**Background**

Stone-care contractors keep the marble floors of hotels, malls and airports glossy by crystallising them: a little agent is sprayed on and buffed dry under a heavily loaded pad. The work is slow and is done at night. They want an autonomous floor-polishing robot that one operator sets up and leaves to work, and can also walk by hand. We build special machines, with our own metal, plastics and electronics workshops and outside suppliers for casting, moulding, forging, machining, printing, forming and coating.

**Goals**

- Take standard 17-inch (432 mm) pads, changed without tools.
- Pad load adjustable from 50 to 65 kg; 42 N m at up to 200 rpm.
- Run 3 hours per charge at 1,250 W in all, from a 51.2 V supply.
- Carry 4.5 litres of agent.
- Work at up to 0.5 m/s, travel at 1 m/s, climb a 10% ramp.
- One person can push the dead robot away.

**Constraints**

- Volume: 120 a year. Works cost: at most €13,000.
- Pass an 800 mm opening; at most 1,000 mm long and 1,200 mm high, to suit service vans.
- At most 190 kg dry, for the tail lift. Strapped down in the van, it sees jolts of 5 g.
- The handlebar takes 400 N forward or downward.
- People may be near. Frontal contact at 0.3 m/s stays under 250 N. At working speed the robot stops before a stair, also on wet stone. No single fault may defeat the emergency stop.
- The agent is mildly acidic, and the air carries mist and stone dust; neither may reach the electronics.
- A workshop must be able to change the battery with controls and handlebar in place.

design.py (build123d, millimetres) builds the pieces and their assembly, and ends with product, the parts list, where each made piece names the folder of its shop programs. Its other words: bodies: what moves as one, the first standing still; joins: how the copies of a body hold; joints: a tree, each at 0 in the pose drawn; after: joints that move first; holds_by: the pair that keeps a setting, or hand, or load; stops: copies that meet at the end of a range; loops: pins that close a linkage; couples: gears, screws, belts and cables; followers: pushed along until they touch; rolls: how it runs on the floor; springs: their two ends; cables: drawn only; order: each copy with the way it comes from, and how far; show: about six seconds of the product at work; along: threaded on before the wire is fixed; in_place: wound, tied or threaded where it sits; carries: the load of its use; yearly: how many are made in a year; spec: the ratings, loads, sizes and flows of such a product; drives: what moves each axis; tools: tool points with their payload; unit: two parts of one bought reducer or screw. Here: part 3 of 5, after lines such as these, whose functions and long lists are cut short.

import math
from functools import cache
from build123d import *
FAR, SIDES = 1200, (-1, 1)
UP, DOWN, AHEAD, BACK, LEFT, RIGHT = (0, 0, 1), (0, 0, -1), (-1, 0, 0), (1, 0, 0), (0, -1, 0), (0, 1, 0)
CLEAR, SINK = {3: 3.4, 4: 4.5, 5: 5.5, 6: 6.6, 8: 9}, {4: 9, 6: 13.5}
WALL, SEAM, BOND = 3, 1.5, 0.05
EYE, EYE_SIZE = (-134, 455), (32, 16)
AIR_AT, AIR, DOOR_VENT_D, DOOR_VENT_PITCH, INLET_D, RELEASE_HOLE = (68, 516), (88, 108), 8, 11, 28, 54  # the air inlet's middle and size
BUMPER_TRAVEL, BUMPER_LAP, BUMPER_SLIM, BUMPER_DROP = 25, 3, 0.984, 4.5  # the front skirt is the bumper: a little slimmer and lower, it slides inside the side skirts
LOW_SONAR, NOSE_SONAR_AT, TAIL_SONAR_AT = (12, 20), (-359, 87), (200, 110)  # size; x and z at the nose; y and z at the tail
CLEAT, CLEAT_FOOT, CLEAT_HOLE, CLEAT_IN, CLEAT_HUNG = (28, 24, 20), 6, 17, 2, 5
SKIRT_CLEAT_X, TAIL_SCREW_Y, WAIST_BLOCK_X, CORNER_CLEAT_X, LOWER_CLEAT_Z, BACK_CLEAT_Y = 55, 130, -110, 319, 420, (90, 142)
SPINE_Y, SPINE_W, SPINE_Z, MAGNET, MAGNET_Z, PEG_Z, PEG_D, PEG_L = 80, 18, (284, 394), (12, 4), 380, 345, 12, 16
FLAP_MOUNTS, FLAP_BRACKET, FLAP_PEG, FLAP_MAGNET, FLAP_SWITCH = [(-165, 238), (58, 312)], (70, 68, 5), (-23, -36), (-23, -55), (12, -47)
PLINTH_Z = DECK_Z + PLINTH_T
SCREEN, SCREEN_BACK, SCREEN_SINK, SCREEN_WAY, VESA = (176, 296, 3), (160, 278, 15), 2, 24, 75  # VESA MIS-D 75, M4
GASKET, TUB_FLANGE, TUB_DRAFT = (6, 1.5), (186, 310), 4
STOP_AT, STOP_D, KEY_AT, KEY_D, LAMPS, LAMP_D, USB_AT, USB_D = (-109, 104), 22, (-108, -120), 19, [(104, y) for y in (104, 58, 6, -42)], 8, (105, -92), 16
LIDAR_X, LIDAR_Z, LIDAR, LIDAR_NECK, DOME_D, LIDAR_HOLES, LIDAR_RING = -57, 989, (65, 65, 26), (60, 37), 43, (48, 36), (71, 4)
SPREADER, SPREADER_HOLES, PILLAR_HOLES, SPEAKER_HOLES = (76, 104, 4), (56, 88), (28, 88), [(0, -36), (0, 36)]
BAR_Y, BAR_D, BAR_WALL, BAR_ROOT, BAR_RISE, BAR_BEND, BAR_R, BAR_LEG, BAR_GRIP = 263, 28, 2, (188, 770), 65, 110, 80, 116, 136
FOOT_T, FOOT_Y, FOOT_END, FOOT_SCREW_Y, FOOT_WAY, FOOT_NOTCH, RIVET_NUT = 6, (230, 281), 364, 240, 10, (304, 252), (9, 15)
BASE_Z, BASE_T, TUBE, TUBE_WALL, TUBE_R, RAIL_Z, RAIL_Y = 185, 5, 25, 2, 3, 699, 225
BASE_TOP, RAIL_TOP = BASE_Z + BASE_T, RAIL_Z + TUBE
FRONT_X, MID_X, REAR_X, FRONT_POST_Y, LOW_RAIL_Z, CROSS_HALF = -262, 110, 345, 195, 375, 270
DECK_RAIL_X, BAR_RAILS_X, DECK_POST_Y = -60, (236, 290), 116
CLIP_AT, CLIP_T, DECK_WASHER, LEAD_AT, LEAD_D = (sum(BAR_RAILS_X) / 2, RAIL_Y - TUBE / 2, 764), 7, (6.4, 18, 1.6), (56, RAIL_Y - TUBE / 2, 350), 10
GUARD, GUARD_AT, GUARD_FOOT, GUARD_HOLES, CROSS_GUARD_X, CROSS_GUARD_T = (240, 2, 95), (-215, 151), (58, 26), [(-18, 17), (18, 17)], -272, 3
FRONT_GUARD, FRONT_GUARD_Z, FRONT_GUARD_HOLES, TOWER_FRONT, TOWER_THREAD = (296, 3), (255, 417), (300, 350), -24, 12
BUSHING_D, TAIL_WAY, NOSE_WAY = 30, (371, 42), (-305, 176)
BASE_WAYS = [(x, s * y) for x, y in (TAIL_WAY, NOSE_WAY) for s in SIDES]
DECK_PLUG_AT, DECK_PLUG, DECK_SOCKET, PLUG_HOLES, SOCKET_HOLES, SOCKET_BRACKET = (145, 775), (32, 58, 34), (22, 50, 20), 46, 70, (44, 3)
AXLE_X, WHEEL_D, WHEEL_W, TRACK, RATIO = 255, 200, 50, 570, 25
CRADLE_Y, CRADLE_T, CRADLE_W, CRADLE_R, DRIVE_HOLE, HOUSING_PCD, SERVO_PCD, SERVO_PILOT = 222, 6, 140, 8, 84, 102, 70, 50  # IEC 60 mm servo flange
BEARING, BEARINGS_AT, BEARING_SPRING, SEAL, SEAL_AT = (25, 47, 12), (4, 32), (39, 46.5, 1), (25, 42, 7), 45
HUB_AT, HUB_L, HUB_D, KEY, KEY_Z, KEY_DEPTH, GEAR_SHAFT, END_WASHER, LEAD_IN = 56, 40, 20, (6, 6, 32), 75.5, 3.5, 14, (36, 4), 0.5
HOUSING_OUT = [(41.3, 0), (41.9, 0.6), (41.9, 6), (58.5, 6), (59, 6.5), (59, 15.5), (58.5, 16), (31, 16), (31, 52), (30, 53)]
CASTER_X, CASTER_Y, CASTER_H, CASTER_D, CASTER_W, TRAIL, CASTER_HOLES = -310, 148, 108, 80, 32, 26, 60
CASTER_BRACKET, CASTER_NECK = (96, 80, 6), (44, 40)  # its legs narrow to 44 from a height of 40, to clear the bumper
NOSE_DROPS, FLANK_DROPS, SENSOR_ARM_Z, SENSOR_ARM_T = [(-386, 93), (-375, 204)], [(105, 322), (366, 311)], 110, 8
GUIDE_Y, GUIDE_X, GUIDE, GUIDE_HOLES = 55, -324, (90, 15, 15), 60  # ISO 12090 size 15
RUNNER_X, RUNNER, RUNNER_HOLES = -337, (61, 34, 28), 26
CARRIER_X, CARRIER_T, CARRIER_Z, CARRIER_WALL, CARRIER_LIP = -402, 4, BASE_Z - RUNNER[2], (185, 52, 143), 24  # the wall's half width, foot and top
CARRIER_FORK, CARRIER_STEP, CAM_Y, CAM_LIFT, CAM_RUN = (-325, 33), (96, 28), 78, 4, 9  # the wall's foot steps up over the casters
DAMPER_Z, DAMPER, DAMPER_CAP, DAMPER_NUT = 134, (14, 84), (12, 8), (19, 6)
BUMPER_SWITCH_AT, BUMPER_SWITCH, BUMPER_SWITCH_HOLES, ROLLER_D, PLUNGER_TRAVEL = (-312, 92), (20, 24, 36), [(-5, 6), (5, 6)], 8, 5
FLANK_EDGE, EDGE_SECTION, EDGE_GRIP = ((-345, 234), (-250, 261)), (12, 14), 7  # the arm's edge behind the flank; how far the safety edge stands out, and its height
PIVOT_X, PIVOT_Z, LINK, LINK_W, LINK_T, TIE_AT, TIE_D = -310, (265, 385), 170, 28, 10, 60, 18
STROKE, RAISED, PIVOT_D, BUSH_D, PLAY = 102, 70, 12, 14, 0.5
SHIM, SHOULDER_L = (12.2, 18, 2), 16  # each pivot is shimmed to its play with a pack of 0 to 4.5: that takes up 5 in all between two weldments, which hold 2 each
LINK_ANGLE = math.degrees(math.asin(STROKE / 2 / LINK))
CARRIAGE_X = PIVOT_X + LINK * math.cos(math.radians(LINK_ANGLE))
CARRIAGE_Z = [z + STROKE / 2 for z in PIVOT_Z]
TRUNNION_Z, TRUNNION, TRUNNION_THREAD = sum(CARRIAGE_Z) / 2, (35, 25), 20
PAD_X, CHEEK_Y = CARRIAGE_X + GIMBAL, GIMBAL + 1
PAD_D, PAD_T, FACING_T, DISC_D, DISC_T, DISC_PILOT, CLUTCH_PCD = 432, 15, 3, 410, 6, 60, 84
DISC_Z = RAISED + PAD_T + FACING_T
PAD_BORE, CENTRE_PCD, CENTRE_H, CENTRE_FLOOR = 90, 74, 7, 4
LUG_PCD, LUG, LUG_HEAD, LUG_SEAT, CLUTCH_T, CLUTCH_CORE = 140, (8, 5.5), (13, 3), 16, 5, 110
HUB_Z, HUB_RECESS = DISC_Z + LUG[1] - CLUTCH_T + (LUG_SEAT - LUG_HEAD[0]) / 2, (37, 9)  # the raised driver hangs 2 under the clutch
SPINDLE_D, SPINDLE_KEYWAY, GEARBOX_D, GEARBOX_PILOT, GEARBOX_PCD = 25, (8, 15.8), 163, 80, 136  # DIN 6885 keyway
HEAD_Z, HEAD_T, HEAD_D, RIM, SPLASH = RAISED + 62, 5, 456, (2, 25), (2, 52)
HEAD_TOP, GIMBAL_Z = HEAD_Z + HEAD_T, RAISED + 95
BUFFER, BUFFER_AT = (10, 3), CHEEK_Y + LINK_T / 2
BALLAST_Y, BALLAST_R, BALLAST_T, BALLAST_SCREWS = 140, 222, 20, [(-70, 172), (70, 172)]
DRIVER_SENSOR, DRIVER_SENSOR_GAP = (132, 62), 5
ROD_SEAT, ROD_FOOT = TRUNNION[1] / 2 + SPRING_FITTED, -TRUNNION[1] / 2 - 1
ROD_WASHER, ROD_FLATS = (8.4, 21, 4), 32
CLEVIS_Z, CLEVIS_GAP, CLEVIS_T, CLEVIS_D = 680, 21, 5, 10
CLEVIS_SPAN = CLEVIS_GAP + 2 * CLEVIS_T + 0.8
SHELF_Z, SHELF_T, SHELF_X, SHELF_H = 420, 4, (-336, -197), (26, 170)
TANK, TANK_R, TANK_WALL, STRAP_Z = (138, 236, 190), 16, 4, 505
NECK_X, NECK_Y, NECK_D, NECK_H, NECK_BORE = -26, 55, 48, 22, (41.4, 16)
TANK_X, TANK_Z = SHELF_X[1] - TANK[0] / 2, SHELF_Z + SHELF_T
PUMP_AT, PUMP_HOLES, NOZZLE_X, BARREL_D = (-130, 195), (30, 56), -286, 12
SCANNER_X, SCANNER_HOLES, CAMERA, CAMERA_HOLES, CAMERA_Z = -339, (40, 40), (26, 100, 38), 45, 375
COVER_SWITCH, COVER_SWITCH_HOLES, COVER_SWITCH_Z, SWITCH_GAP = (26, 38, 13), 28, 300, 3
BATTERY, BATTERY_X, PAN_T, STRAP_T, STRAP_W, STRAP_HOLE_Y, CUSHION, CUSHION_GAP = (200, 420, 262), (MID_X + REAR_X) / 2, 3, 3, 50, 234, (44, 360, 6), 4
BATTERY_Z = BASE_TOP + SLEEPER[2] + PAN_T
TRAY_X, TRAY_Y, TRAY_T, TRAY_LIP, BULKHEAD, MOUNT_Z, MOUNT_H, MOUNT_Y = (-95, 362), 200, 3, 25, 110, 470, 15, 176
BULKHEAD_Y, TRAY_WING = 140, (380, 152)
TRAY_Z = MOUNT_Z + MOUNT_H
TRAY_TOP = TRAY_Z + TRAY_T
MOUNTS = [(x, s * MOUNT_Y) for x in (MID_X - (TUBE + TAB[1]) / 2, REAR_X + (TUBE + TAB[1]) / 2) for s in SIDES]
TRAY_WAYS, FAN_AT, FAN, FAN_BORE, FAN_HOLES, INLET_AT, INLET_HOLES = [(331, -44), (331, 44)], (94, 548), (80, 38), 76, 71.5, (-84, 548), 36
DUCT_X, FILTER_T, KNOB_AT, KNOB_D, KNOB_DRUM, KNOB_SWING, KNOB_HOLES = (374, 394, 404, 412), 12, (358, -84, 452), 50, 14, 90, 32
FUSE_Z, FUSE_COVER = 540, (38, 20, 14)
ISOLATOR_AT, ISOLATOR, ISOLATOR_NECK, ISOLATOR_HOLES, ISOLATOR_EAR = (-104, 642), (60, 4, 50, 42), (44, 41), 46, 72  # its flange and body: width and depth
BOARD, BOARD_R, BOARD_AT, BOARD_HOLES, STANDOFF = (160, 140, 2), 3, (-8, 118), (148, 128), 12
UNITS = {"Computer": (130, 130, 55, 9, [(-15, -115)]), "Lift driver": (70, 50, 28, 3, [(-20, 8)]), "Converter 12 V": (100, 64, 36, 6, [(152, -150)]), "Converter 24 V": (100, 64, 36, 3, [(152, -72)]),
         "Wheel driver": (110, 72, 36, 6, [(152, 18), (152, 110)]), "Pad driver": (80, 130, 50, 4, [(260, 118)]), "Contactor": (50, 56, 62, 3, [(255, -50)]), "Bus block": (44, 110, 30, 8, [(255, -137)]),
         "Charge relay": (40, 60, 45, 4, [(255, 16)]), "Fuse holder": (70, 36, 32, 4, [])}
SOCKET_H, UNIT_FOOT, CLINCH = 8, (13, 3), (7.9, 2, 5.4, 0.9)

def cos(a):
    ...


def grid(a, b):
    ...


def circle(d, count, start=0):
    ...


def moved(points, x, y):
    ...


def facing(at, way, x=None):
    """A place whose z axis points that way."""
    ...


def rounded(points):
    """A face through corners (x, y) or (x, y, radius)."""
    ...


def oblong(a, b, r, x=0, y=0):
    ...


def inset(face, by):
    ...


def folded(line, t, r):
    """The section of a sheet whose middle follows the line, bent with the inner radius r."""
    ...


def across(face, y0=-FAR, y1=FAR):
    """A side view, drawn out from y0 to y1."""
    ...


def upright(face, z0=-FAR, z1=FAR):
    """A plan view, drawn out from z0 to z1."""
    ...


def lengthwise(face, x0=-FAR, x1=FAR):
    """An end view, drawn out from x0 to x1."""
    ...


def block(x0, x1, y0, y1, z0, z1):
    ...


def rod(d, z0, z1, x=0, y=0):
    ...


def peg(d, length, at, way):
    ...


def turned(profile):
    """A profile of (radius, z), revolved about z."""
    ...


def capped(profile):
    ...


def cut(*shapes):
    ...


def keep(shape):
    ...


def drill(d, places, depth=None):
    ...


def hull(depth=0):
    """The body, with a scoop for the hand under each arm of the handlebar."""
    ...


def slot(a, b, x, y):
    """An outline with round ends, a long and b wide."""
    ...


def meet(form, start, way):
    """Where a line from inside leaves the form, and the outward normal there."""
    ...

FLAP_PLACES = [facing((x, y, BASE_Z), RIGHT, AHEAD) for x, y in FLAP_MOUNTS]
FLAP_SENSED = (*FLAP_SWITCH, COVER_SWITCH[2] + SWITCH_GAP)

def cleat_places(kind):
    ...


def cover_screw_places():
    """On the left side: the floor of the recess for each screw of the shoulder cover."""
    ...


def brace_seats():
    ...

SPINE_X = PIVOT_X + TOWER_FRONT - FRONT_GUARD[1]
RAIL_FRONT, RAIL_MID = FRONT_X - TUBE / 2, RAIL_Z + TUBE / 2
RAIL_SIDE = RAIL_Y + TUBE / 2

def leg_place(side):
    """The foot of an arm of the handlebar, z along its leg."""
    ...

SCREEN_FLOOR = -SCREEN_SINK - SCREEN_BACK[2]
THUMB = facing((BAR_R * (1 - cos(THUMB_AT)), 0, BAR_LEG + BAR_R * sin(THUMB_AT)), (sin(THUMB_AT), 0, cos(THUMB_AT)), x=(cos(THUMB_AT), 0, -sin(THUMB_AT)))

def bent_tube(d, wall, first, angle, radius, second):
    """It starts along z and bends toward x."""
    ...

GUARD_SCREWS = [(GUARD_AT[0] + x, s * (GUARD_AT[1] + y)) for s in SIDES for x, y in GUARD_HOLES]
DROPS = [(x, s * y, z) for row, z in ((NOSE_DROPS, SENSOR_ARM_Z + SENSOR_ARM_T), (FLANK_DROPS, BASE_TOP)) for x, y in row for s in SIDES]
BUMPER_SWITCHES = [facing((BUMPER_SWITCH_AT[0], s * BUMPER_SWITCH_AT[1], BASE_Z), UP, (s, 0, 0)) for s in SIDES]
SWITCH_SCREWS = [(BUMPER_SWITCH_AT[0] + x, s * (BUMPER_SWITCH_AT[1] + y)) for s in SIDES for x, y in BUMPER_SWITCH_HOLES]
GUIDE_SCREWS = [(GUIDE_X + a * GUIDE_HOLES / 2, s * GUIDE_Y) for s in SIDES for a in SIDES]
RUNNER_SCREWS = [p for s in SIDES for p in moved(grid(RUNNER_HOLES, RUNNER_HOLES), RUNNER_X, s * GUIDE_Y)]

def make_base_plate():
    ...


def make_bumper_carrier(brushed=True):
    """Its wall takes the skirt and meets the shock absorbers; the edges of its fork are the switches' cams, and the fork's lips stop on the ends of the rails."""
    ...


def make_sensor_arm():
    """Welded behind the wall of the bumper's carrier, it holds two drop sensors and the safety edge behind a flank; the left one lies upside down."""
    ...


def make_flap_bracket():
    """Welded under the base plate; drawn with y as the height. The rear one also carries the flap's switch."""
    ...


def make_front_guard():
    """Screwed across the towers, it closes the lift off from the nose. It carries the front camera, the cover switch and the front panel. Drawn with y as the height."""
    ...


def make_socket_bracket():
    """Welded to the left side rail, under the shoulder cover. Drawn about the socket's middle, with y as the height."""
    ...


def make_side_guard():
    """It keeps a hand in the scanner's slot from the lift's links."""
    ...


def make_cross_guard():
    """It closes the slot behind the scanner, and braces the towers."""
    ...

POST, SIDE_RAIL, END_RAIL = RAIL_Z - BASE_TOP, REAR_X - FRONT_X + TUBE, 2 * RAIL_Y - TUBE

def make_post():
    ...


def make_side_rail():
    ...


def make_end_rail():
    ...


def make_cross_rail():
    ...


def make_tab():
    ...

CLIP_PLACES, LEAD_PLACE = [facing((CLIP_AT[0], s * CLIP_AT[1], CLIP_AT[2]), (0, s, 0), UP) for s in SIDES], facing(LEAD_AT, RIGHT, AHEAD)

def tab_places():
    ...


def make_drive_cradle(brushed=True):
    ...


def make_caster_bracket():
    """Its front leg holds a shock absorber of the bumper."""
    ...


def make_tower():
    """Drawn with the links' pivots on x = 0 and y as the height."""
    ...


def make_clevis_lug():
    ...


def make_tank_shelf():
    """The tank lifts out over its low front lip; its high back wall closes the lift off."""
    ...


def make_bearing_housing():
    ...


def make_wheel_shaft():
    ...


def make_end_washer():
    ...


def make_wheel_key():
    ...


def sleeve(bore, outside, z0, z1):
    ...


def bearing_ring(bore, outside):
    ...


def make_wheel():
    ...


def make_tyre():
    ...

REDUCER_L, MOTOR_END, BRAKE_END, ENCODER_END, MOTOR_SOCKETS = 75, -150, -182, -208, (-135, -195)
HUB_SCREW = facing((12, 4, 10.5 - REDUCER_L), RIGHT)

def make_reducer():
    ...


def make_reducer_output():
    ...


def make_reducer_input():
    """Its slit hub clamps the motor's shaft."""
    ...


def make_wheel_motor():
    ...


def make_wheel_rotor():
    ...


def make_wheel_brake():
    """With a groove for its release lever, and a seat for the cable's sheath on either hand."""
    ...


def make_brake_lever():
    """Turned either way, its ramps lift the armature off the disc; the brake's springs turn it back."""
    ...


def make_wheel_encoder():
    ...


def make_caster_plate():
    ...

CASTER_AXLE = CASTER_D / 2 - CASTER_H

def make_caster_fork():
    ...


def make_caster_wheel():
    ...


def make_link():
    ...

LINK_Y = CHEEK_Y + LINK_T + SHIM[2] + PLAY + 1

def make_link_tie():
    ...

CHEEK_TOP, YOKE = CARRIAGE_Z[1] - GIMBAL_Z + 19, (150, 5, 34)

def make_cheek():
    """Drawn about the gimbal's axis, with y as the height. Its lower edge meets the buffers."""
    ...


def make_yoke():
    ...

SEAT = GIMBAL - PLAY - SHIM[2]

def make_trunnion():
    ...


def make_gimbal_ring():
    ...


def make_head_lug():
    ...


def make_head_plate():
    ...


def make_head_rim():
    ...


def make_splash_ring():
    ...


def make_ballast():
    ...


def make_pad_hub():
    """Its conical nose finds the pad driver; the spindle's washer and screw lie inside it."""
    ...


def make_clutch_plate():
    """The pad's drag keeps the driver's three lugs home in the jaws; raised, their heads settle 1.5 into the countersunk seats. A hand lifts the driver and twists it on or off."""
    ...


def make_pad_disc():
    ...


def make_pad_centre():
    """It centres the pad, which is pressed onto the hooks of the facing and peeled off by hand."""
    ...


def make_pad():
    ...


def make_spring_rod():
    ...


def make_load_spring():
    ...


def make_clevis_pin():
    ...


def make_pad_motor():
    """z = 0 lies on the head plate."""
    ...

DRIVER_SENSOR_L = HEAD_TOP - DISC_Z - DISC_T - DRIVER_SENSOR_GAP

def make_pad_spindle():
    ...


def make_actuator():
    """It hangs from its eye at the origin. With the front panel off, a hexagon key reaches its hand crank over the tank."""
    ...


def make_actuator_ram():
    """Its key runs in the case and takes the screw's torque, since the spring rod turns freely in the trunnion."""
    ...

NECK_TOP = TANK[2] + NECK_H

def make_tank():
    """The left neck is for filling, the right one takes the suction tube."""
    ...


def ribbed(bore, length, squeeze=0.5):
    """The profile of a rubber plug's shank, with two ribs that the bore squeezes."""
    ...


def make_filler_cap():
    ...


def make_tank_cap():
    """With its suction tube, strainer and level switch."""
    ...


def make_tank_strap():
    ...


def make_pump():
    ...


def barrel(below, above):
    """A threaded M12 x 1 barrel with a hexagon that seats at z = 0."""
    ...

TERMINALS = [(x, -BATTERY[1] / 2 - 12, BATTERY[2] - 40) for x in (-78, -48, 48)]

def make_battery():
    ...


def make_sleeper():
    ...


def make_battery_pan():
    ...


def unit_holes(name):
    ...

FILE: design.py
def unit_sockets(name):
    """The mouths of a unit's sockets, in a row along its longer side."""
    length, width, height, count, _ = UNITS[name]
    row = [(k + 0.5 - count / 2) * (max(length, width) - 6) / count for k in range(count)]
    return [((u, 0) if length > width else (0, u)) + (height + SOCKET_H,) for u in row]


def unit(name):
    """A cased unit with cooling grooves, and keyed sockets on top. Those on the tray have feet that are screwed from above; the fuse holder has tapped holes."""
    (length, width, height, _, _), (foot, t) = UNITS[name], UNIT_FOOT
    with BuildPart() as case:
        add(upright(oblong(length, width, 4), 0, height))
        if length * width > 6000:
            grooves = [s * u for u in range(16, int(min(length, width) / 2) - 4, 7) for s in SIDES]
            cut(*(block(-FAR, FAR, u - 2, u + 2, height - 8, height) if length > width else block(u - 2, u + 2, -FAR, FAR, height - 8, height) for u in grooves))
        add([upright(rounded([(x - 6, y - 6), (x + 6, y - 6), (x + 6, y + 6, 3), (x - 6, y + 6)]), height, z) for x, y, z in unit_sockets(name)])
        if UNITS[name][4]:
            cut(*(upright(oblong(2 * foot, 2 * foot, 4, math.copysign(length / 2, x), math.copysign(width / 2, y)), t, height) for x, y in unit_holes(name)))
            drill(CLEAR[4], unit_holes(name))
        else:
            cut(*(rod(4, 0, 10, *p) for p in unit_holes(name)))
    return case.part


def make_fuse_holder():
    """Its cover comes through the bulkhead, behind the door."""
    with BuildPart() as holder:
        add([unit("Fuse holder"), upright(oblong(*FUSE_COVER[:2], 3), -FUSE_COVER[2], 0)])
    return holder.part


FUSE_PLACE = facing((TRAY_X[1] - TRAY_T, 0, FUSE_Z), AHEAD, RIGHT)
UNIT_SCREWS = [p for name, row in UNITS.items() for at in row[4] for p in moved(unit_holes(name), *at)]
ISOLATOR_PLACE, ISOLATOR_SCREWS = facing((TRAY_X[1] - TRAY_T, *ISOLATOR_AT), AHEAD, UP), moved(grid(ISOLATOR_HOLES, ISOLATOR_HOLES), *ISOLATOR_AT)
KNOB_PLACE, KNOB_SCREWS = facing(KNOB_AT, BACK, DOWN), [(KNOB_AT[0] - 17, KNOB_AT[1] + s * KNOB_HOLES / 2) for s in SIDES]
KNOB_THREADS, KNOB_CABLES = [(KNOB_AT[2] - TRAY_Z, y - KNOB_AT[1], x - KNOB_AT[0]) for x, y in KNOB_SCREWS], [(5, 5, z) for z in (13, 6)]


def make_tray():
    y, z, x = TRAY_Y - TRAY_T / 2, TRAY_T / 2, TRAY_X[1] - TRAY_T / 2
    with BuildPart() as tray:
        add(lengthwise(folded([(-y, TRAY_LIP), (-y, z), (y, z), (y, TRAY_LIP)], TRAY_T, TRAY_T), TRAY_X[0], TRAY_WING[0]))
        cut(upright(oblong(80, 2 * TRAY_WING[1], 5, TRAY_X[1] + 26)))
        add(across(folded([(TRAY_X[1] - 30, z), (x, z), (x, BULKHEAD)], TRAY_T, TRAY_T), -BULKHEAD_Y, BULKHEAD_Y))
        add(lengthwise(oblong(ISOLATOR_EAR, 2 * ISOLATOR_EAR, 8, ISOLATOR_AT[0], ISOLATOR_AT[1] - TRAY_Z - ISOLATOR_EAR / 2), TRAY_X[1] - TRAY_T, TRAY_X[1]))
        drill(CLEAR[5], MOUNTS)
        drill(CLEAR[4], KNOB_SCREWS)
        drill(CLINCH[2], UNIT_SCREWS)
        drill(4.2, moved(grid(*BOARD_HOLES), *BOARD_AT))
        drill(BUSHING_D, TRAY_WAYS)
        for d, places in ((FAN_BORE, [FAN_AT]), (CLEAR[4], moved(grid(FAN_HOLES, FAN_HOLES), *FAN_AT)), (22, [INLET_AT]), (CLEAR[4], [(INLET_AT[0] + s * INLET_HOLES / 2, INLET_AT[1]) for s in SIDES]),
                          (ISOLATOR_NECK[0] + 1, [ISOLATOR_AT]), (CLINCH[2], ISOLATOR_SCREWS)):
            cut(*(peg(d, 10, (x - 5, a, b - TRAY_Z), BACK) for a, b in places))
        fuses = Pos(0, 0, -TRAY_Z) * FUSE_PLACE
        cut(fuses * upright(oblong(FUSE_COVER[0] + 2, FUSE_COVER[1] + 2, 4), -5, 1), *(fuses * rod(CLEAR[4], -5, 1, *p) for p in unit_holes("Fuse holder")))
    return tray.part


def make_motion_board():
    with BuildPart() as board:
        add(upright(oblong(*BOARD[:2], BOARD_R), 0, BOARD[2]))
        drill(3.2, grid(*BOARD_HOLES))
    return board.part


def make_fan():
    with BuildPart() as fan:
        add(upright(oblong(FAN[0], FAN[0], 4), 0, FAN[1]))
        cut(rod(FAN_BORE, 0, FAN[1]))
        add(rod(34, 0, FAN[1] - 2))
        with Locations((0, 0, 1.5)):
            Box(FAN_BORE + 2, 3, 3)
            Box(3, FAN_BORE + 2, 3)
        with Locations((0, 0, FAN[1] / 2)), PolarLocations(25, 7):
            Box(22, 20, 1.5, rotation=(40, 0, 0))
        drill(CLEAR[4], grid(FAN_HOLES, FAN_HOLES))
    return fan.part


FAN_SCREWS = moved(grid(FAN_HOLES, FAN_HOLES), *FAN_AT)


def duct_mouth(depth):
    return oblong(AIR[0] - 2 * depth, AIR[1] - 2 * depth, 8 - depth, *AIR_AT)


def make_air_duct():
    """The fan draws 60 m3/h through it from the door's filter; the air leaves down the head's well, against the dust, and carries off 300 W at 15 K."""
    neck, flare, seat, mouth = DUCT_X
    flange, throat = oblong(FAN[0] + 4, FAN[0] + 4, 4, *FAN_AT), oblong(FAN_BORE, FAN_BORE, 30, *FAN_AT)
    with BuildPart() as duct:
        loft([Plane.YZ.offset(neck) * flange, Plane.YZ.offset(flare) * duct_mouth(0)], ruled=True)
        add([lengthwise(flange, TRAY_X[1], neck), lengthwise(duct_mouth(0), flare, mouth)])
        loft([Plane.YZ.offset(neck) * throat, Plane.YZ.offset(flare) * duct_mouth(4)], ruled=True, mode=Mode.SUBTRACT)
        cut(lengthwise(throat, TRAY_X[1], neck), lengthwise(duct_mouth(4), flare, seat), lengthwise(duct_mouth(2), seat, mouth))
        cut(*(peg(5, 10, (TRAY_X[1], *p), BACK) for p in FAN_SCREWS))
    return duct.part


def make_air_filter():
    with BuildPart() as mat:
        add(lengthwise(duct_mouth(1.5), DUCT_X[2], DUCT_X[2] + FILTER_T))
    return mat.part


def make_release_housing():
    """It hangs under the tray, and its cup stands in the door. x points down."""
    with BuildPart() as housing:
        add([block(KNOB_AT[2] - TRAY_Z, 24, -24, 24, -24, -3), rod(KNOB_D - 4, -3, 0), rod(KNOB_D, 0, 60)])
        cut(rod(KNOB_DRUM + 0.1, 1, 40), rod(KNOB_D - 4, 40, 60), *(peg(4, 10, p, BACK) for p in KNOB_THREADS), *(peg(5.5, 30, (0, y, z), BACK) for _, y, z in KNOB_CABLES))
    return housing.part


def make_release_knob():
    with BuildPart() as knob:
        add([rod(KNOB_DRUM, 1.1, 42), across(oblong(42, 19, 4, 0, 49.6), -4, 4)])
    return knob.part


def make_deck_socket():
    """z = 0 lies on its bracket."""
    width, height, depth = DECK_SOCKET
    with BuildPart() as socket:
        add([upright(oblong(width, height, 3), -depth, 0), upright(oblong(DECK_PLUG[0], SOCKET_HOLES + 12, 5), 0, 4), upright(oblong(*DECK_PLUG[:2], 4), 4, 14)])
        cut(upright(plug_nose(0.2), 5, 14), *(rod(4, 4, 14, 0, s * PLUG_HOLES / 2) for s in SIDES))
        drill(CLEAR[4], [(0, s * SOCKET_HOLES / 2) for s in SIDES])
    return socket.part


def plug_nose(play=0):
    """One cut corner keys it."""
    x, y = 10 + play, 17 + play
    return rounded([(-x, -y), (x, -y), (x, y - 5), (x - 5, y), (-x, y)])


def make_deck_plug():
    with BuildPart() as hood:
        add([upright(oblong(*DECK_PLUG[:2], 4), 0, DECK_PLUG[2]), upright(plug_nose(), -8, 0)])
        drill(CLEAR[4], [(0, s * PLUG_HOLES / 2) for s in SIDES])
    return hood.part


def make_inlet():
    """The charging socket with its cap; z = 0 lies on the bulkhead."""
    with BuildPart() as inlet:
        add([upright(slot(INLET_HOLES + 12, 30, 0, 0), 0, 8), turned(capped([(10.5, -16), (10.5, 4), (11.5, 4), (11.5, 63), (10, 65)]))])
        drill(4, [(s * INLET_HOLES / 2, 0) for s in SIDES])
    return inlet.part


def make_mount():
    with BuildPart() as bobbin:
        add([rod(16, 0, MOUNT_H), rod(5, -8, 0)])
        cut(rod(5, MOUNT_H - 9, MOUNT_H))
    return bobbin.part


def grommet(hole, wall, high=2, squeeze=0):
    """Its flange, so high, lies on z = 0, and its lip catches behind the wall. One that seals is squeezed in the hole and on both faces."""
    r, under = hole / 2, squeeze - wall
    with BuildPart() as bushing:
        add(turned([(r - 2, -wall - 3), (r - 0.5, -wall - 3), (r + squeeze + 0.8, under), (r + squeeze, under), (r + squeeze, -squeeze), (r + 2, -squeeze), (r + 2, high), (r - 2, high, 1.5)]))
    return bushing.part


LEAD_EYE = (17, 0, LEAD_D / 2 + 1.6)


def make_lead_clamp():
    """The P-clip that takes the pull off the pad motor's lead."""
    along = facing(LEAD_EYE, RIGHT)
    with BuildPart() as clamp:
        add([block(-7, LEAD_EYE[0], -6, 6, 0, 2), along * rod(2 * LEAD_EYE[2], -6, 6)])
        cut(along * rod(LEAD_D + 0.1, -6, 6), rod(CLEAR[5], 0, 2))
    return clamp.part


# ---- Sensors and controls

def make_lidar():
    r, top = LIDAR_NECK[0] / 2, LIDAR_NECK[1]
    with BuildPart() as body:
        add([upright(oblong(*LIDAR[:2], 6), 0, LIDAR[2]), turned(capped([(r, LIDAR[2]), (r, top - 2), (DOME_D / 2 + 1, top)])), peg(12, LIDAR[0] / 2 + 8, (0, 0, 12), BACK)])
        cut(*(rod(3, 0, 7, *p) for p in grid(*LIDAR_HOLES)))
    return body.part


def make_lidar_dome():
    with BuildPart() as dome:
        Sphere(DOME_D / 2, arc_size1=0, align=(Align.CENTER, Align.CENTER, Align.MIN))
    return dome.part


PILLAR = LIDAR_Z - SPREADER[2] - PLINTH_Z


def make_pillar():
    with BuildPart() as pillar:
        add([hexagon(7, 0, PILLAR), rod(4, PILLAR, PILLAR + 6)])
        cut(rod(4, 0, 10))
    return pillar.part


def make_speaker():
    with BuildPart() as speaker:
        add([upright(slot(82, 12, 0, 0), 0, 2).rotate(Axis.Z, 90), upright(oblong(30, 58, 5), 0, 20)])
        drill(CLEAR[3], SPEAKER_HOLES)
    return speaker.part


def make_scanner():
    with BuildPart() as scanner:
        add([upright(oblong(56, 56, 8), 0, 26), turned(capped([(25, 26), (23, 50), (20, 53)])), peg(10, 34, (0, 0, 12), RIGHT)])
        cut(*(rod(4, 0, 9, *p) for p in grid(*SCANNER_HOLES)))
    return scanner.part


def make_camera():
    with BuildPart() as camera:
        add([upright(oblong(*CAMERA[:2], 5), 0, CAMERA[2]), peg(8, CAMERA[0] / 2 + 6, (0, 40, 10), BACK)])
        cut(*(rod(3, 0, 8, 0, s * CAMERA_HOLES / 2) for s in SIDES), *(rod(10, CAMERA[2] - 1, CAMERA[2], 0, y) for y in (-34, -8, 12, 34)))
    return camera.part

def make_side_sensor():
    """Two ultrasonic eyes in a rubber sleeve; its face follows the panel."""
    with BuildPart() as sensor:
        add(upright(slot(*(a + 1 for a in EYE_SIZE), 0, 0), -20, 5))
        cut(Rot(0, -7, 0) * block(-30, 30, -30, 30, 1, 20), *(Rot(0, -7, 0) * rod(11, 0.4, 2, s * 8, 0) for s in SIDES))
    return sensor.part


def make_low_sonar():
    """One ultrasonic eye in a rubber sleeve, painted like the skirt."""
    r = LOW_SONAR[0] / 2 + 0.4
    with BuildPart() as sensor:
        add(turned(capped([(r - 1, -LOW_SONAR[1]), (r, 3 - LOW_SONAR[1]), (r, 0), (r - 0.8, 0.6)])))
    return sensor.part


ROLLER = (0, CAM_Y + ROLLER_D / 2 - BUMPER_SWITCH_AT[1], CARRIER_Z - CARRIER_T / 2 - BASE_Z)


def make_bumper_switch():
    """It hangs from z = 0; y = 0 is its nose."""
    width, length, height = BUMPER_SWITCH
    with BuildPart() as switch:
        add(upright(oblong(width, length, 2, 0, length / 2), -height, 0))
        cut(peg(6.1, 14, (0, 0, ROLLER[2]), RIGHT), *(rod(4, -10, 0, *p) for p in BUMPER_SWITCH_HOLES))
    return switch.part


def make_bumper_plunger():
    x, y, z = ROLLER
    with BuildPart() as plunger:
        add([rod(ROLLER_D, z - 4, z + 4, x, y), peg(6, 8 - y, ROLLER, RIGHT)])
    return plunger.part


def make_guide_rail():
    """It hangs from z = 0."""
    length, width, height = GUIDE
    with BuildPart() as rail:
        add(block(-length / 2, length / 2, -width / 2, width / 2, -height, 0))
        cut(*(peg(4, length, (-length / 2, s * (width / 2 + 0.5), -9), BACK) for s in SIDES), *(rod(5, -9, 0, s * GUIDE_HOLES / 2) for s in SIDES))
    return rail.part


def make_guide_runner():
    (length, width, height), (_, rail, deep) = RUNNER, GUIDE
    with BuildPart() as runner:
        add(lengthwise(oblong(width, height - 4.5, 1, 0, -(height + 4.5) / 2), -length / 2, length / 2))
        cut(block(-FAR, FAR, -rail / 2 - 0.05, rail / 2 + 0.05, -deep - 0.05, 0), *(rod(4, -height, 6 - height, *p) for p in grid(RUNNER_HOLES, RUNNER_HOLES)))
        add([peg(3.9, length, (-length / 2, s * (rail / 2 + 0.5), -9), BACK) for s in SIDES])
    return runner.part


DAMPER_X = CARRIER_X + CARRIER_T + DAMPER_CAP[1] + BUMPER_TRAVEL


def make_damper():
    """z = 0 is its nose."""
    with BuildPart() as body:
        add(turned(capped([(DAMPER[0] / 2 - 0.8, 0), (DAMPER[0] / 2, 0.8), (DAMPER[0] / 2, DAMPER[1] - 0.8), (DAMPER[0] / 2 - 0.8, DAMPER[1])])))
        cut(rod(4.1, 0, BUMPER_TRAVEL + 22))
    return body.part


def make_damper_rod():
    with BuildPart() as piston:
        add([rod(4, -BUMPER_TRAVEL, 20), rod(DAMPER_CAP[0], -BUMPER_TRAVEL - DAMPER_CAP[1], -BUMPER_TRAVEL)])
    return piston.part


EDGE_L = math.dist(*FLANK_EDGE)


def make_flank_edge():
    """A rubber profile that grips the arm's edge at z = 0. A sideways hit bends the skirt's flank onto it."""
    (out, high), t = EDGE_SECTION, SENSOR_ARM_T / 2
    with BuildPart() as edge:
        add(lengthwise(rounded([(-high / 2, -EDGE_GRIP, 1), (-high / 2, out, 6), (high / 2, out, 6), (high / 2, -EDGE_GRIP, 1), (t, -EDGE_GRIP), (t, 0), (-t, 0), (-t, -EDGE_GRIP)]), -EDGE_L / 2, EDGE_L / 2))
    return edge.part


def make_cover_switch():
    with BuildPart() as switch:
        add(upright(oblong(*COVER_SWITCH[:2], 3), 0, COVER_SWITCH[2]))
        drill(CLEAR[4], [(0, s * COVER_SWITCH_HOLES / 2) for s in SIDES])
    return switch.part


def make_screen_gasket():
    """The screen's rim squeezes it by a third."""
    outline = oblong(SCREEN[0] + 0.6, SCREEN[1] + 0.6, 7)
    with BuildPart() as gasket:
        add(upright(outline, -WALL, GASKET[1] - WALL))
        cut(upright(inset(outline, GASKET[0])))
    return gasket.part


def make_screen():
    with BuildPart() as screen:
        add([upright(oblong(*SCREEN[:2], 6), -SCREEN_SINK, SCREEN[2] - SCREEN_SINK), upright(oblong(*SCREEN_BACK[:2], 3), SCREEN_FLOOR, -SCREEN_SINK)])
        cut(upright(oblong(SCREEN[0] - 24, SCREEN[1] - 26, 1), SCREEN[2] - SCREEN_SINK - 0.3, 5), *(rod(4, SCREEN_FLOOR, SCREEN_FLOOR + 8, *p) for p in grid(VESA, VESA)))
    return screen.part


def make_stop_button():
    with BuildPart() as button:
        add(turned(capped([(STOP_D / 2 - 1, -42), (STOP_D / 2 - 1, -16), (STOP_D / 2, -16), (STOP_D / 2, 5), (12.5, 5), (12.5, 9), (14.5, 10), (14.5, 26, 4), (6, 28)])))
    return button.part


def make_key_switch():
    with BuildPart() as switch:
        add(turned(capped([(KEY_D / 2 - 1, -34), (KEY_D / 2 - 1, -16), (KEY_D / 2, -16), (KEY_D / 2, 0), (12, 0), (12, 2), (10, 4)])))
        add(Rot(0, 0, 70) * across(rounded([(-4, 3), (4, 3), (4, 10), (11, 13, 3), (10, 29, 7), (-10, 29, 7), (-11, 13, 3), (-4, 10)]), -1.2, 1.2))
        cut(Rot(0, 0, 70) * peg(5, 6, (0, -3, 23), RIGHT))
    return switch.part


def barbed(d, length):
    """The profile of a barrel that snaps in behind the desk."""
    r = d / 2 - 0.1
    return [(r, -length), (r, -WALL - 4), (r + 0.5, -WALL - 0.2), (r, -WALL - 0.2), (r, 0)]


def make_lamp():
    with BuildPart() as lamp:
        add(turned(capped([*barbed(LAMP_D, 12), (5, 0), (5, 1), (3, 2)])))
    return lamp.part


def make_usb_socket():
    with BuildPart() as socket:
        add([turned(capped(barbed(USB_D, 14))), upright(oblong(USB_D + 2, USB_D + 10, 3), 0, 2)])
        cut(block(-2.5, 2.5, -6.3, 6.3, -7, 2))
    return socket.part


def make_bar_plug():
    with BuildPart() as plug:
        add(turned(capped([*ribbed(BAR_D - 2 * BAR_WALL, 8), (BAR_D / 2, 0), (BAR_D / 2, 1), (BAR_D / 2 - 2, 2.5)])))
    return plug.part


THUMB_SCREWS = [(-0.5, s * 23, 0) for s in SIDES]


def thumb_half(side):
    """x points into the bend. The two halves leave a slit of 1 for the screws to draw."""
    with BuildPart() as half:
        add([rod(38, -10, 10), block(-6, 9, -28, 28, -6, 6)])
        if side > 0:
            add([across(rounded([(8, -16), (46, -12, 6), (46, 16, 6), (8, 16)]), -16, 14), peg(13, 8, (30, -16, 2), LEFT)])
        keep(block(side * 0.5, side * 60, -60, 60, -60, 60))
        cut(THUMB.inverse() * bent_tube(BAR_D, 0, BAR_LEG, BAR_BEND, BAR_R, BAR_GRIP))
        cut(*(peg(4 if side > 0 else CLEAR[4], 40, (-20, y, z), BACK) for _, y, z in THUMB_SCREWS))
    return half.part


def make_thumb_control():
    return thumb_half(1)


def make_thumb_clamp():
    return thumb_half(-1)


# ---- Standard parts

def hexagon(across_flats, z0, z1):
    return upright(rounded(circle(across_flats / cos(30), 6)), z0, z1)


@cache
def screw(kind, d, length):
    heads = {"cap": {3: (5.5, 3), 4: (7, 4), 5: (8.5, 5), 6: (10, 6), 8: (13, 8)}, "button": {3: (5.7, 1.65), 4: (7.6, 2.2), 5: (9.5, 2.75), 6: (10.5, 3.3), 8: (14, 4.4)},
             "sunk": {4: (8.96, 2.48), 6: (13.44, 3.72)}, "tapping": {4.2: (8, 3.4)}}
    (head, high), r = heads[kind][d], d / 2
    shape = {"cap": [(r, 0), (head / 2, 0), (head / 2, high * 0.9), (head * 0.45, high)], "sunk": [(r, -high), (head / 2, 0)]}.get(kind, [(r, 0), (head / 2, 0), (head / 2, high * 0.2), (head * 0.42, high * 0.6), (head * 0.25, high)])
    top = shape[-1][1]
    with BuildPart() as part:
        add(turned(capped([(0.4, -length), (r, 3.3 - length), *shape] if kind == "tapping" else [(r - 0.4, -length), (r, 0.5 - length), *shape])))
        cut(hexagon(d * (0.8 if kind == "cap" else 0.6), top - high * 0.55, top))
    return part.part


def make_pivot_screw():
    """ISO 7379, 12 x 16; z = 0 is the shoulder's seat."""
    with BuildPart() as part:
        add(turned(capped([(4.2, -16), (5, -15), (5, 0), (PIVOT_D / 2 - 0.02, 0), (PIVOT_D / 2 - 0.02, SHOULDER_L), (9, SHOULDER_L), (9, SHOULDER_L + 8), (8, SHOULDER_L + 9)])))
        cut(hexagon(6, SHOULDER_L + 4, SHOULDER_L + 9))
    return part.part


def step_screw(d, thread_l, shank, head):
    """A low-head shoulder screw; z = 0 is the shoulder's seat."""
    r, top = shank[0] / 2 - 0.02, shank[1] + head[1]
    with BuildPart() as part:
        add(turned(capped([(d / 2 - 0.4, -thread_l), (d / 2, 0.5 - thread_l), (d / 2, 0), (r, 0), (r, shank[1]), (head[0] / 2, shank[1]), (head[0] / 2, top - 0.6), (head[0] / 2 - 0.6, top)])))
        cut(hexagon(d * 2 / 3, top - 2, top))
    return part.part


def make_bush():
    """z = 0 lies under its flange."""
    with BuildPart() as bush:
        add(turned([(PIVOT_D / 2 + 0.02, -1), (10, -1), (10, 0), (BUSH_D / 2 + 0.02, 0), (BUSH_D / 2 + 0.02, LINK_T), (PIVOT_D / 2 + 0.02, LINK_T)]))
    return bush.part


def nut(d, across_flats, height, collar=0):
    with BuildPart() as part:
        add([hexagon(across_flats, 0, height), rod(across_flats - 1, 0, height + collar)])
        drill(d, [(0, 0)])
    return part.part


def make_rivet_nut():
    """As set; z = 0 is flush with the wall."""
    r, length = RIVET_NUT[0] / 2, RIVET_NUT[1]
    with BuildPart() as part:
        add(turned([(3, -length), (r, -length), (r, 0), (3.2, 0), (3.2, -6), (3, -6)]))
    return part.part


def make_clinch_nut():
    d, height, shank, depth = CLINCH
    with BuildPart() as part:
        add([rod(d, 0, height), rod(shank, -depth, 0)])
        drill(4, [(0, 0)])
    return part.part


def make_clip():
    with BuildPart() as clip:
        add(rod(16, 0, 1))
        cut(rod(8, 0, 1), block(0, 9, -3.3, 3.3, 0, 1))
    return clip.part


# ---- Where things stand

def side_view(x, y, z):
    """For a plate drawn in side view."""
    return facing((x, y, z), LEFT, BACK)


def down(x, y, z):
    return facing((x, y, z), DOWN, BACK)


def outward(x, y, z):
    return facing((x, y, z), (0, math.copysign(1, y), 0), BACK)


DRIVES = [outward(AXLE_X, s * CRADLE_Y, WHEEL_D / 2) for s in SIDES]
CASTERS = [Pos(CASTER_X, s * CASTER_Y, CASTER_H) for s in SIDES]
POSTS = [(x, s * y) for x, y in ((FRONT_X, FRONT_POST_Y), (MID_X, RAIL_Y), (REAR_X, RAIL_Y)) for s in SIDES]
END_RAILS = [(FRONT_X, RAIL_Z), (REAR_X, RAIL_Z), (REAR_X, LOW_RAIL_Z)]
CROSS_RAILS = (CARRIAGE_X, DECK_RAIL_X, *BAR_RAILS_X)
DECK_POSTS = [(x, s * DECK_POST_Y) for x in (DECK_RAIL_X, BAR_RAILS_X[1]) for s in SIDES]
ARMS = [side_view(PIVOT_X, 0, z) * Rot(0, 0, LINK_ANGLE) for z in PIVOT_Z]
ARM_EYES = [[(x, s, z) for x, z in ((PIVOT_X, a), (CARRIAGE_X, b)) for s in SIDES] for a, b in zip(PIVOT_Z, CARRIAGE_Z)]
CHEEK_EYES = [(x, s, z) for x, z in ((PAD_X, GIMBAL_Z), (CARRIAGE_X, TRUNNION_Z)) for s in SIDES]
STRUT, CLEVIS, HEAD = Pos(CARRIAGE_X, 0, TRUNNION_Z), Pos(CARRIAGE_X, 0, CLEVIS_Z), Pos(PAD_X, 0, HEAD_TOP)
CLEVIS_HEAD = facing((CARRIAGE_X, -CLEVIS_GAP / 2 - CLEVIS_T, CLEVIS_Z), RIGHT, UP)
FILLER, NECK = (Pos(TANK_X + NECK_X, s * NECK_Y, TANK_Z + NECK_TOP) for s in SIDES)
CAMERAS = [facing((SPINE_X, 0, CAMERA_Z), AHEAD, UP), facing((REAR_X + TUBE / 2, 0, RAIL_Z + TUBE / 2), BACK, DOWN)]
FAN_PLACE, INLET_PLACE = facing((TRAY_X[1] - TRAY_T, *FAN_AT), AHEAD, UP), facing((TRAY_X[1], *INLET_AT), BACK, RIGHT)
BOARD_Z, SPREADER_Z, BAR_Z = TRAY_Z + STANDOFF, LIDAR_Z - SPREADER[2], RAIL_TOP + TUBE
THUMB_PLACE, COVER_SWITCH_PLACE = leg_place(1) * THUMB, facing((SPINE_X, -SPINE_Y, COVER_SWITCH_Z), AHEAD, UP)
SOCKET_PLACE = side_view(DECK_PLUG_AT[0], TUBE / 2 - RAIL_Y, DECK_PLUG_AT[1])
PLUG_PLACE, SPINDLE_WASHER = SOCKET_PLACE * Pos(0, 0, 14), down(PAD_X, 0, HUB_Z + HUB_RECESS[1])
DECK_NUTS = [facing((RAIL_FRONT, s * DECK_POST_Y, RAIL_MID), AHEAD) for s in SIDES]
SLEEPERS = [(BATTERY_X, k * STRAP_HOLE_Y / 3) for k in (-3, -1, 1, 3)]
MAGNETS = [(x, s * SPINE_Y, z) for x, z in ((SPINE_X, MAGNET_Z), (RAIL_FRONT, RAIL_MID)) for s in SIDES] + [(SPINE_X - COVER_SWITCH[2] - SWITCH_GAP, -SPINE_Y, COVER_SWITCH_Z)]
MAGNET_PLACES = ([facing(p, AHEAD) for p in MAGNETS] + [outward(WAIST_BLOCK_X, s * RAIL_SIDE, RAIL_MID) for s in SIDES]
                 + [place * Pos(*FLAP_MAGNET) for place in FLAP_PLACES] + [FLAP_PLACES[1] * Pos(*FLAP_SENSED)])
COVER_SWITCHES = [COVER_SWITCH_PLACE, FLAP_PLACES[1] * Pos(*FLAP_SWITCH) * Rot(0, 0, 90)]
DAMPERS = [facing((DAMPER_X, s * CASTER_Y, DAMPER_Z), BACK, RIGHT) for s in SIDES]
DAMPER_SEAT = CASTER_X - CASTER_BRACKET[0] / 2 - DAMPER_X
EDGE_ENDS = [[Vector(x, s * y, SENSOR_ARM_Z + SENSOR_ARM_T / 2) for x, y in FLANK_EDGE] for s in SIDES]
EDGES = [facing((a + b) / 2, (a - b).cross(Vector(UP)) * s, b - a) for s, (a, b) in zip(SIDES, EDGE_ENDS)]
BATTERY_PLUGS = [Pos(BATTERY_X, 0, BATTERY_Z) * facing(p, LEFT, UP) for p in TERMINALS[:2]]


def eye_place(side):
    return outward(*meet(hull(), (EYE[0], 0, EYE[1]), (0, side, 0))[0])


def on_tray(name):
    return [Pos(*at, TRAY_TOP) * unit(name) for at in UNITS[name][4]]


if __name__ == "__main__":
    left_screws = cover_screw_places()
    cover_screws = left_screws + [facing((p.position.X, -p.position.Y, p.position.Z), RIGHT) for p in left_screws]
    cover_inserts = [outward(p.X, s * p.Y, p.Z) for s in (1, -1) for p in brace_seats()]
    cleat_screws = [place * Pos(CLEAT_HOLE, 0, CLEAT_FOOT) for kind in ("lower", "back") for place in cleat_places(kind)]
    bush, pivot, shim, tab, clinch = make_bush(), make_pivot_screw(), sleeve(*SHIM[:2], 0, SHIM[2]), make_tab(), make_clinch_nut()
    assembly = Compound(children=[
        Pos(0, 0, BASE_Z) * make_base_plate(),  # Base plate-1
        Pos(AXLE_X, 0, WHEEL_D / 2) * make_drive_cradle(),  # Drive cradle-1
        *[place * make_caster_bracket() for place in CASTERS],  # Caster bracket
        *[side_view(PIVOT_X, s * BUFFER_AT, 0) * make_tower() for s in SIDES],  # Tower
        Pos(0, 0, SHELF_Z) * make_tank_shelf(),  # Tank shelf-1
        *[Pos(x, y, BASE_TOP) * make_post() for x, y in POSTS],  # Post
        *[facing((FRONT_X - TUBE / 2, s * RAIL_Y, RAIL_Z + TUBE / 2), BACK, UP) * make_side_rail() for s in SIDES],  # Side rail
        *[facing((x, -END_RAIL / 2, z + TUBE / 2), RIGHT, BACK) * make_end_rail() for x, z in END_RAILS],  # End rail
        *[facing((x, -CROSS_HALF, RAIL_TOP + TUBE / 2), RIGHT, UP) * make_cross_rail() for x in CROSS_RAILS],  # Cross rail
        *[side_view(CARRIAGE_X, s * (CLEVIS_GAP + CLEVIS_T) / 2, CLEVIS_Z) * make_clevis_lug() for s in SIDES],  # Clevis lug
        *[place * tab for place in tab_places()],  # Tab
        facing((CROSS_GUARD_X, 0, BASE_TOP), BACK, RIGHT) * make_cross_guard(),  # Cross guard-1
        *[place * make_flap_bracket() for place in FLAP_PLACES],  # Flap bracket
        SOCKET_PLACE * make_socket_bracket(),  # Socket bracket-1
        *[Pos(*p, BASE_TOP) * make_sleeper() for p in SLEEPERS],  # Sleeper
        facing((SPINE_X, 0, 0), BACK, RIGHT) * make_front_guard(),  # Front guard-1
        *[facing((SPINE_X, s * BUFFER_AT, z), AHEAD) * screw("button", 5, 12) for s in SIDES for z in FRONT_GUARD_HOLES],  # Front guard screw
        *[Pos(GUARD_AT[0], s * GUARD_AT[1], BASE_TOP) * Rot(0, 0, 90 - 90 * s) * make_side_guard() for s in SIDES],  # Side guard
        *[Pos(*p, BASE_TOP + GUARD[1]) * screw("button", 4, 8) for p in GUARD_SCREWS],  # Guard screw
        *[Pos(*p, BASE_TOP) * grommet(BUSHING_D, BASE_T) for p in BASE_WAYS],  # Cable bushing
        LEAD_PLACE * make_lead_clamp(),  # Lead clamp-1
        LEAD_PLACE * Pos(0, 0, 2) * screw("button", 5, 8),  # Clamp screw-1

        *[place * make_bearing_housing() for place in DRIVES],  # Bearing housing
        *[place * make_wheel_shaft() for place in DRIVES],  # Wheel shaft
        *[place * Pos(0, 0, z) * bearing_ring(BEARING[0], 32) for place in DRIVES for z in BEARINGS_AT],  # Bearing inner ring
        *[place * Pos(0, 0, z) * bearing_ring(32.6, BEARING[1]) for place in DRIVES for z in BEARINGS_AT],  # Bearing outer ring
        *[place * Pos(0, 0, BEARINGS_AT[0]) * sleeve(*BEARING_SPRING[:2], -BEARING_SPRING[2], 0) for place in DRIVES],  # Bearing spring
        *[place * Pos(0, 0, SEAL_AT) * sleeve(SEAL[0] - 0.6, SEAL[1] + 0.3, 0, SEAL[2]) for place in DRIVES],  # Shaft seal
        *[place * make_reducer() for place in DRIVES],  # Reducer
        *[place * make_reducer_output() for place in DRIVES],  # Reducer output
        *[place * make_reducer_input() for place in DRIVES],  # Reducer input
        *[place * make_wheel_motor() for place in DRIVES],  # Wheel motor
        *[place * make_wheel_rotor() for place in DRIVES],  # Wheel motor rotor
        *[place * make_wheel_brake() for place in DRIVES],  # Wheel brake
        *[place * make_brake_lever() for place in DRIVES],  # Brake lever
        *[place * make_wheel_encoder() for place in DRIVES],  # Wheel encoder
        *[place * down(*p, -8) * screw("cap", 5, 20) for place in DRIVES for p in circle(SERVO_PCD, 4)],  # Reducer screw
        *[place * down(*p, -REDUCER_L - 8) * screw("cap", 5, 20) for place in DRIVES for p in circle(SERVO_PCD, 4, 45)],  # Motor screw
        *[place * HUB_SCREW * screw("cap", 4, 14) for place in DRIVES],  # Hub screw
        *[place * Pos(*p, HOUSING_OUT[7][1]) * screw("cap", 6, 16) for place in DRIVES for p in circle(HOUSING_PCD, 6)],  # Housing screw
        *[place * make_wheel_key() for place in DRIVES],  # Wheel key
        *[place * make_wheel() for place in DRIVES],  # Wheel
        *[place * make_tyre() for place in DRIVES],  # Tyre
        *[place * make_end_washer() for place in [d * Pos(0, 0, HUB_AT + HUB_L) for d in DRIVES] + [SPINDLE_WASHER]],  # End washer
        *[place * Pos(0, 0, HUB_AT + HUB_L + END_WASHER[1]) * screw("cap", 8, 20) for place in DRIVES],  # End screw
        *[place * make_caster_plate() for place in CASTERS],  # Caster plate
        *[place * make_caster_fork() for place in CASTERS],  # Caster fork
        *[place * side_view(TRAIL, 0, CASTER_AXLE) * make_caster_wheel() for place in CASTERS],  # Caster wheel
        *[place * down(*p, -3) * screw("cap", 6, 10) for place in CASTERS for p in grid(CASTER_HOLES, CASTER_HOLES)],  # Caster screw

        *[place * Pos(0, 0, -s * (LINK_Y + LINK_T / 2)) * make_link() for place in ARMS for s in SIDES],  # Link
        *[place * Pos(TIE_AT, 0, 0) * make_link_tie() for place in ARMS],  # Link tie
        *[outward(x, s * LINK_Y, z) * bush for eyes in ARM_EYES for x, s, z in eyes],  # Link bush
        *[outward(x, s * (CHEEK_Y + LINK_T), z) * pivot for eyes in ARM_EYES for x, s, z in eyes],  # Link screw
        *[outward(x, s * (CHEEK_Y + LINK_T), z) * shim for eyes in ARM_EYES for x, s, z in eyes],  # Link shim
        *[facing((x, s * CHEEK_Y, z), (0, -s, 0)) * nut(10, 16, 5) for eyes in ARM_EYES for x, s, z in eyes],  # Link nut
        *[side_view(PAD_X, s * BUFFER_AT, GIMBAL_Z) * make_cheek() for s in SIDES],  # Cheek
        facing((CARRIAGE_X - YOKE[2], 0, TRUNNION_Z), BACK, UP) * make_yoke(),  # Yoke-1
        *[outward(x, s * CHEEK_Y, z) * bush for x, s, z in CHEEK_EYES],  # Cheek bush
        *[outward(x, s * SEAT, z) * pivot for x, s, z in CHEEK_EYES],  # Cheek screw
        *[outward(x, s * SEAT, z) * shim for x, s, z in CHEEK_EYES],  # Cheek shim
        STRUT * make_trunnion(),  # Trunnion-1
        *[STRUT * facing((0, 0, s * TRUNNION[1] / 2), (0, 0, -s)) * bush for s in SIDES],  # Rod bush
        STRUT * make_spring_rod(),  # Spring rod-1
        STRUT * Pos(0, 0, TRUNNION[1] / 2) * make_load_spring(),  # Load spring-1
        STRUT * down(0, 0, ROD_FOOT) * sleeve(*ROD_WASHER[:2], 0, ROD_WASHER[2]),  # Rod washer-1
        STRUT * down(0, 0, ROD_FOOT - ROD_WASHER[2]) * nut(8, 13, 6.8, 2.4),  # Rod nut-1
        CLEVIS * make_actuator(),  # Actuator-1
        CLEVIS * make_actuator_ram(),  # Actuator ram-1
        CLEVIS_HEAD * make_clevis_pin(),  # Clevis pin-1
        CLEVIS_HEAD * Pos(0, 0, CLEVIS_SPAN + 0.02) * make_clip(),  # Clevis clip-1
        Pos(PAD_X, 0, GIMBAL_Z) * make_gimbal_ring(),  # Gimbal ring-1
        Pos(PAD_X, 0, HEAD_Z) * make_head_plate(),  # Head plate-1
        Pos(PAD_X, 0, HEAD_Z) * make_head_rim(),  # Head rim-1
        *[facing((PAD_X + s * BUFFER_AT, 0, GIMBAL_Z), BACK, RIGHT) * make_head_lug() for s in SIDES],  # Head lug
        *[facing((PAD_X + s * CHEEK_Y, 0, GIMBAL_Z), (s, 0, 0)) * bush for s in SIDES],  # Lug bush
        *[facing((PAD_X + s * SEAT, 0, GIMBAL_Z), (s, 0, 0)) * pivot for s in SIDES],  # Lug screw
        *[facing((PAD_X + s * SEAT, 0, GIMBAL_Z), (s, 0, 0)) * shim for s in SIDES],  # Lug shim
        *[HEAD * down(*p, 0) * rod(BUFFER[0], -BUFFER[1], 0) for p in grid(2 * BUFFER_AT, 2 * BUFFER_AT)],  # Buffer
        Pos(PAD_X, 0, HEAD_Z) * Rot(0, 0, 90) * make_splash_ring(),  # Splash ring-1
        Pos(PAD_X, 0, HEAD_Z - 8) * sleeve(HEAD_D - 1, HEAD_D + 0.6, -12, 0),  # Splash band-1
        *[HEAD * Rot(0, 0, a) * make_ballast() for a in (180, 0)],  # Ballast
        *[HEAD * down(x, s * y, -HEAD_T) * screw("cap", 8, 20) for s in SIDES for x, y in BALLAST_SCREWS],  # Ballast screw
        HEAD * make_pad_motor(),  # Pad motor-1
        HEAD * make_pad_spindle(),  # Pad spindle-1
        *[HEAD * down(*p, -HEAD_T) * screw("cap", 8, 20) for p in circle(GEARBOX_PCD, 4, 45)],  # Gearbox screw
        HEAD * Pos(*DRIVER_SENSOR) * barrel(DRIVER_SENSOR_L, 12),  # Driver sensor-1
        HEAD * down(*DRIVER_SENSOR, -HEAD_T) * nut(BARREL_D, 17, 4),  # Sensor nut-1
        Pos(PAD_X, 0, HUB_Z) * make_pad_hub(),  # Pad hub-1
        SPINDLE_WASHER * Pos(0, 0, END_WASHER[1]) * screw("button", 8, 20),  # Spindle screw-1
        Pos(PAD_X, 0, HUB_Z + DISC_T) * make_clutch_plate(),  # Clutch plate-1
        Pos(PAD_X, 0, DISC_Z) * make_pad_disc(),  # Pad disc-1
        *[down(PAD_X + x, y, HUB_Z + DISC_T) * screw("sunk", 6, 16) for x, y in circle(CLUTCH_PCD, 4, 45)],  # Disc screw
        *[Pos(PAD_X + x, y, DISC_Z + DISC_T) * step_screw(6, DISC_T - 1, LUG, LUG_HEAD) for x, y in circle(LUG_PCD, 3)],  # Drive lug
        Pos(PAD_X, 0, RAISED + PAD_T) * sleeve(110, DISC_D, 0, FACING_T),  # Hook facing-1
        Pos(PAD_X, 0, RAISED) * make_pad(),  # Pad-1
        down(PAD_X, 0, DISC_Z) * make_pad_centre(),  # Pad centre-1
        *[down(PAD_X + x, y, DISC_Z - CENTRE_FLOOR) * screw("sunk", 4, 10) for x, y in circle(CENTRE_PCD, 2)],  # Centre screw

        Pos(TANK_X, 0, TANK_Z) * make_tank(),  # Tank-1
        NECK * make_tank_cap(),  # Tank cap-1
        FILLER * make_filler_cap(),  # Filler cap-1

        Pos(TANK_X, 0, STRAP_Z) * make_tank_strap(),  # Tank strap-1
        Pos(*PUMP_AT, BASE_TOP) * make_pump(),  # Pump-1
        *[Pos(*p, BASE_TOP + 4) * screw("cap", 4, 10) for p in moved(grid(*PUMP_HOLES), *PUMP_AT)],  # Pump screw
        Pos(NOZZLE_X, 0, BASE_TOP) * barrel(60, 22),  # Nozzle-1
        *[Pos(*p) * barrel(24, 12) for p in DROPS],  # Drop sensor
        *[down(x, y, BASE_Z if z == BASE_TOP else SENSOR_ARM_Z) * nut(BARREL_D, 17, 4) for x, y, z in [(NOZZLE_X, 0, BASE_TOP), *DROPS]],  # Barrel nut
        Pos(SCANNER_X, 0, BASE_TOP) * make_scanner(),  # Scanner-1
        *[down(*p, BASE_Z) * screw("cap", 4, 12) for p in moved(grid(*SCANNER_HOLES), SCANNER_X, 0)],  # Scanner screw
        *[place * make_camera() for place in CAMERAS],  # Camera
        *[CAMERAS[0] * down(0, s * CAMERA_HOLES / 2, -FRONT_GUARD[1]) * screw("button", 3, 8) for s in SIDES],  # Front camera screw
        *[CAMERAS[1] * down(0, s * CAMERA_HOLES / 2, -TUBE) * screw("cap", 3, 30) for s in SIDES],  # Rear camera screw
        *[place * make_cover_switch() for place in COVER_SWITCHES],  # Cover switch
        *[place * Pos(0, s * COVER_SWITCH_HOLES / 2, COVER_SWITCH[2]) * screw("button", 4, 16) for place in COVER_SWITCHES for s in SIDES],  # Cover switch screw
        *[Pos(GUIDE_X, s * GUIDE_Y, BASE_Z) * make_guide_rail() for s in SIDES],  # Guide rail
        *[Pos(RUNNER_X, s * GUIDE_Y, BASE_Z) * make_guide_runner() for s in SIDES],  # Guide runner
        *[Pos(*p, BASE_TOP) * screw("button", 5, 12) for p in GUIDE_SCREWS],  # Rail screw
        Pos() * make_bumper_carrier(),  # Bumper carrier-1
        *[down(*p, CARRIER_Z - CARRIER_T) * screw("cap", 4, 8) for p in RUNNER_SCREWS],  # Runner screw
        Pos(0, 0, SENSOR_ARM_Z + SENSOR_ARM_T) * Rot(180, 0, 0) * make_sensor_arm(),  # Sensor arm-1
        Pos(0, 0, SENSOR_ARM_Z) * make_sensor_arm(),  # Sensor arm-2
        *[place * make_flank_edge() for place in EDGES],  # Flank edge
        *[place * make_damper() for place in DAMPERS],  # Damper
        *[place * make_damper_rod() for place in DAMPERS],  # Damper rod
        *[place * Pos(0, 0, -DAMPER_CAP[1]) * nut(DAMPER[0], DAMPER_NUT[0], DAMPER_SEAT + DAMPER_CAP[1]) for place in DAMPERS],  # Damper stop
        *[place * Pos(0, 0, DAMPER_SEAT + CASTER_BRACKET[2]) * nut(DAMPER[0], *DAMPER_NUT) for place in DAMPERS],  # Damper nut
        *[place * make_bumper_switch() for place in BUMPER_SWITCHES],  # Bumper switch
        *[place * make_bumper_plunger() for place in BUMPER_SWITCHES],  # Bumper plunger
        *[Pos(*p, BASE_TOP) * screw("button", 4, 12) for p in SWITCH_SCREWS],  # Bumper switch screw
        Pos(BATTERY_X, 0, BATTERY_Z - PAN_T) * make_battery_pan(),  # Battery pan-1
        Pos(BATTERY_X, 0, BATTERY_Z) * make_battery(),  # Battery-1
        Pos(BATTERY_X, 0, BATTERY_Z + BATTERY[2] + CUSHION_GAP) * upright(oblong(*CUSHION[:2], 3), -CUSHION[2], 0),  # Battery cushion-1
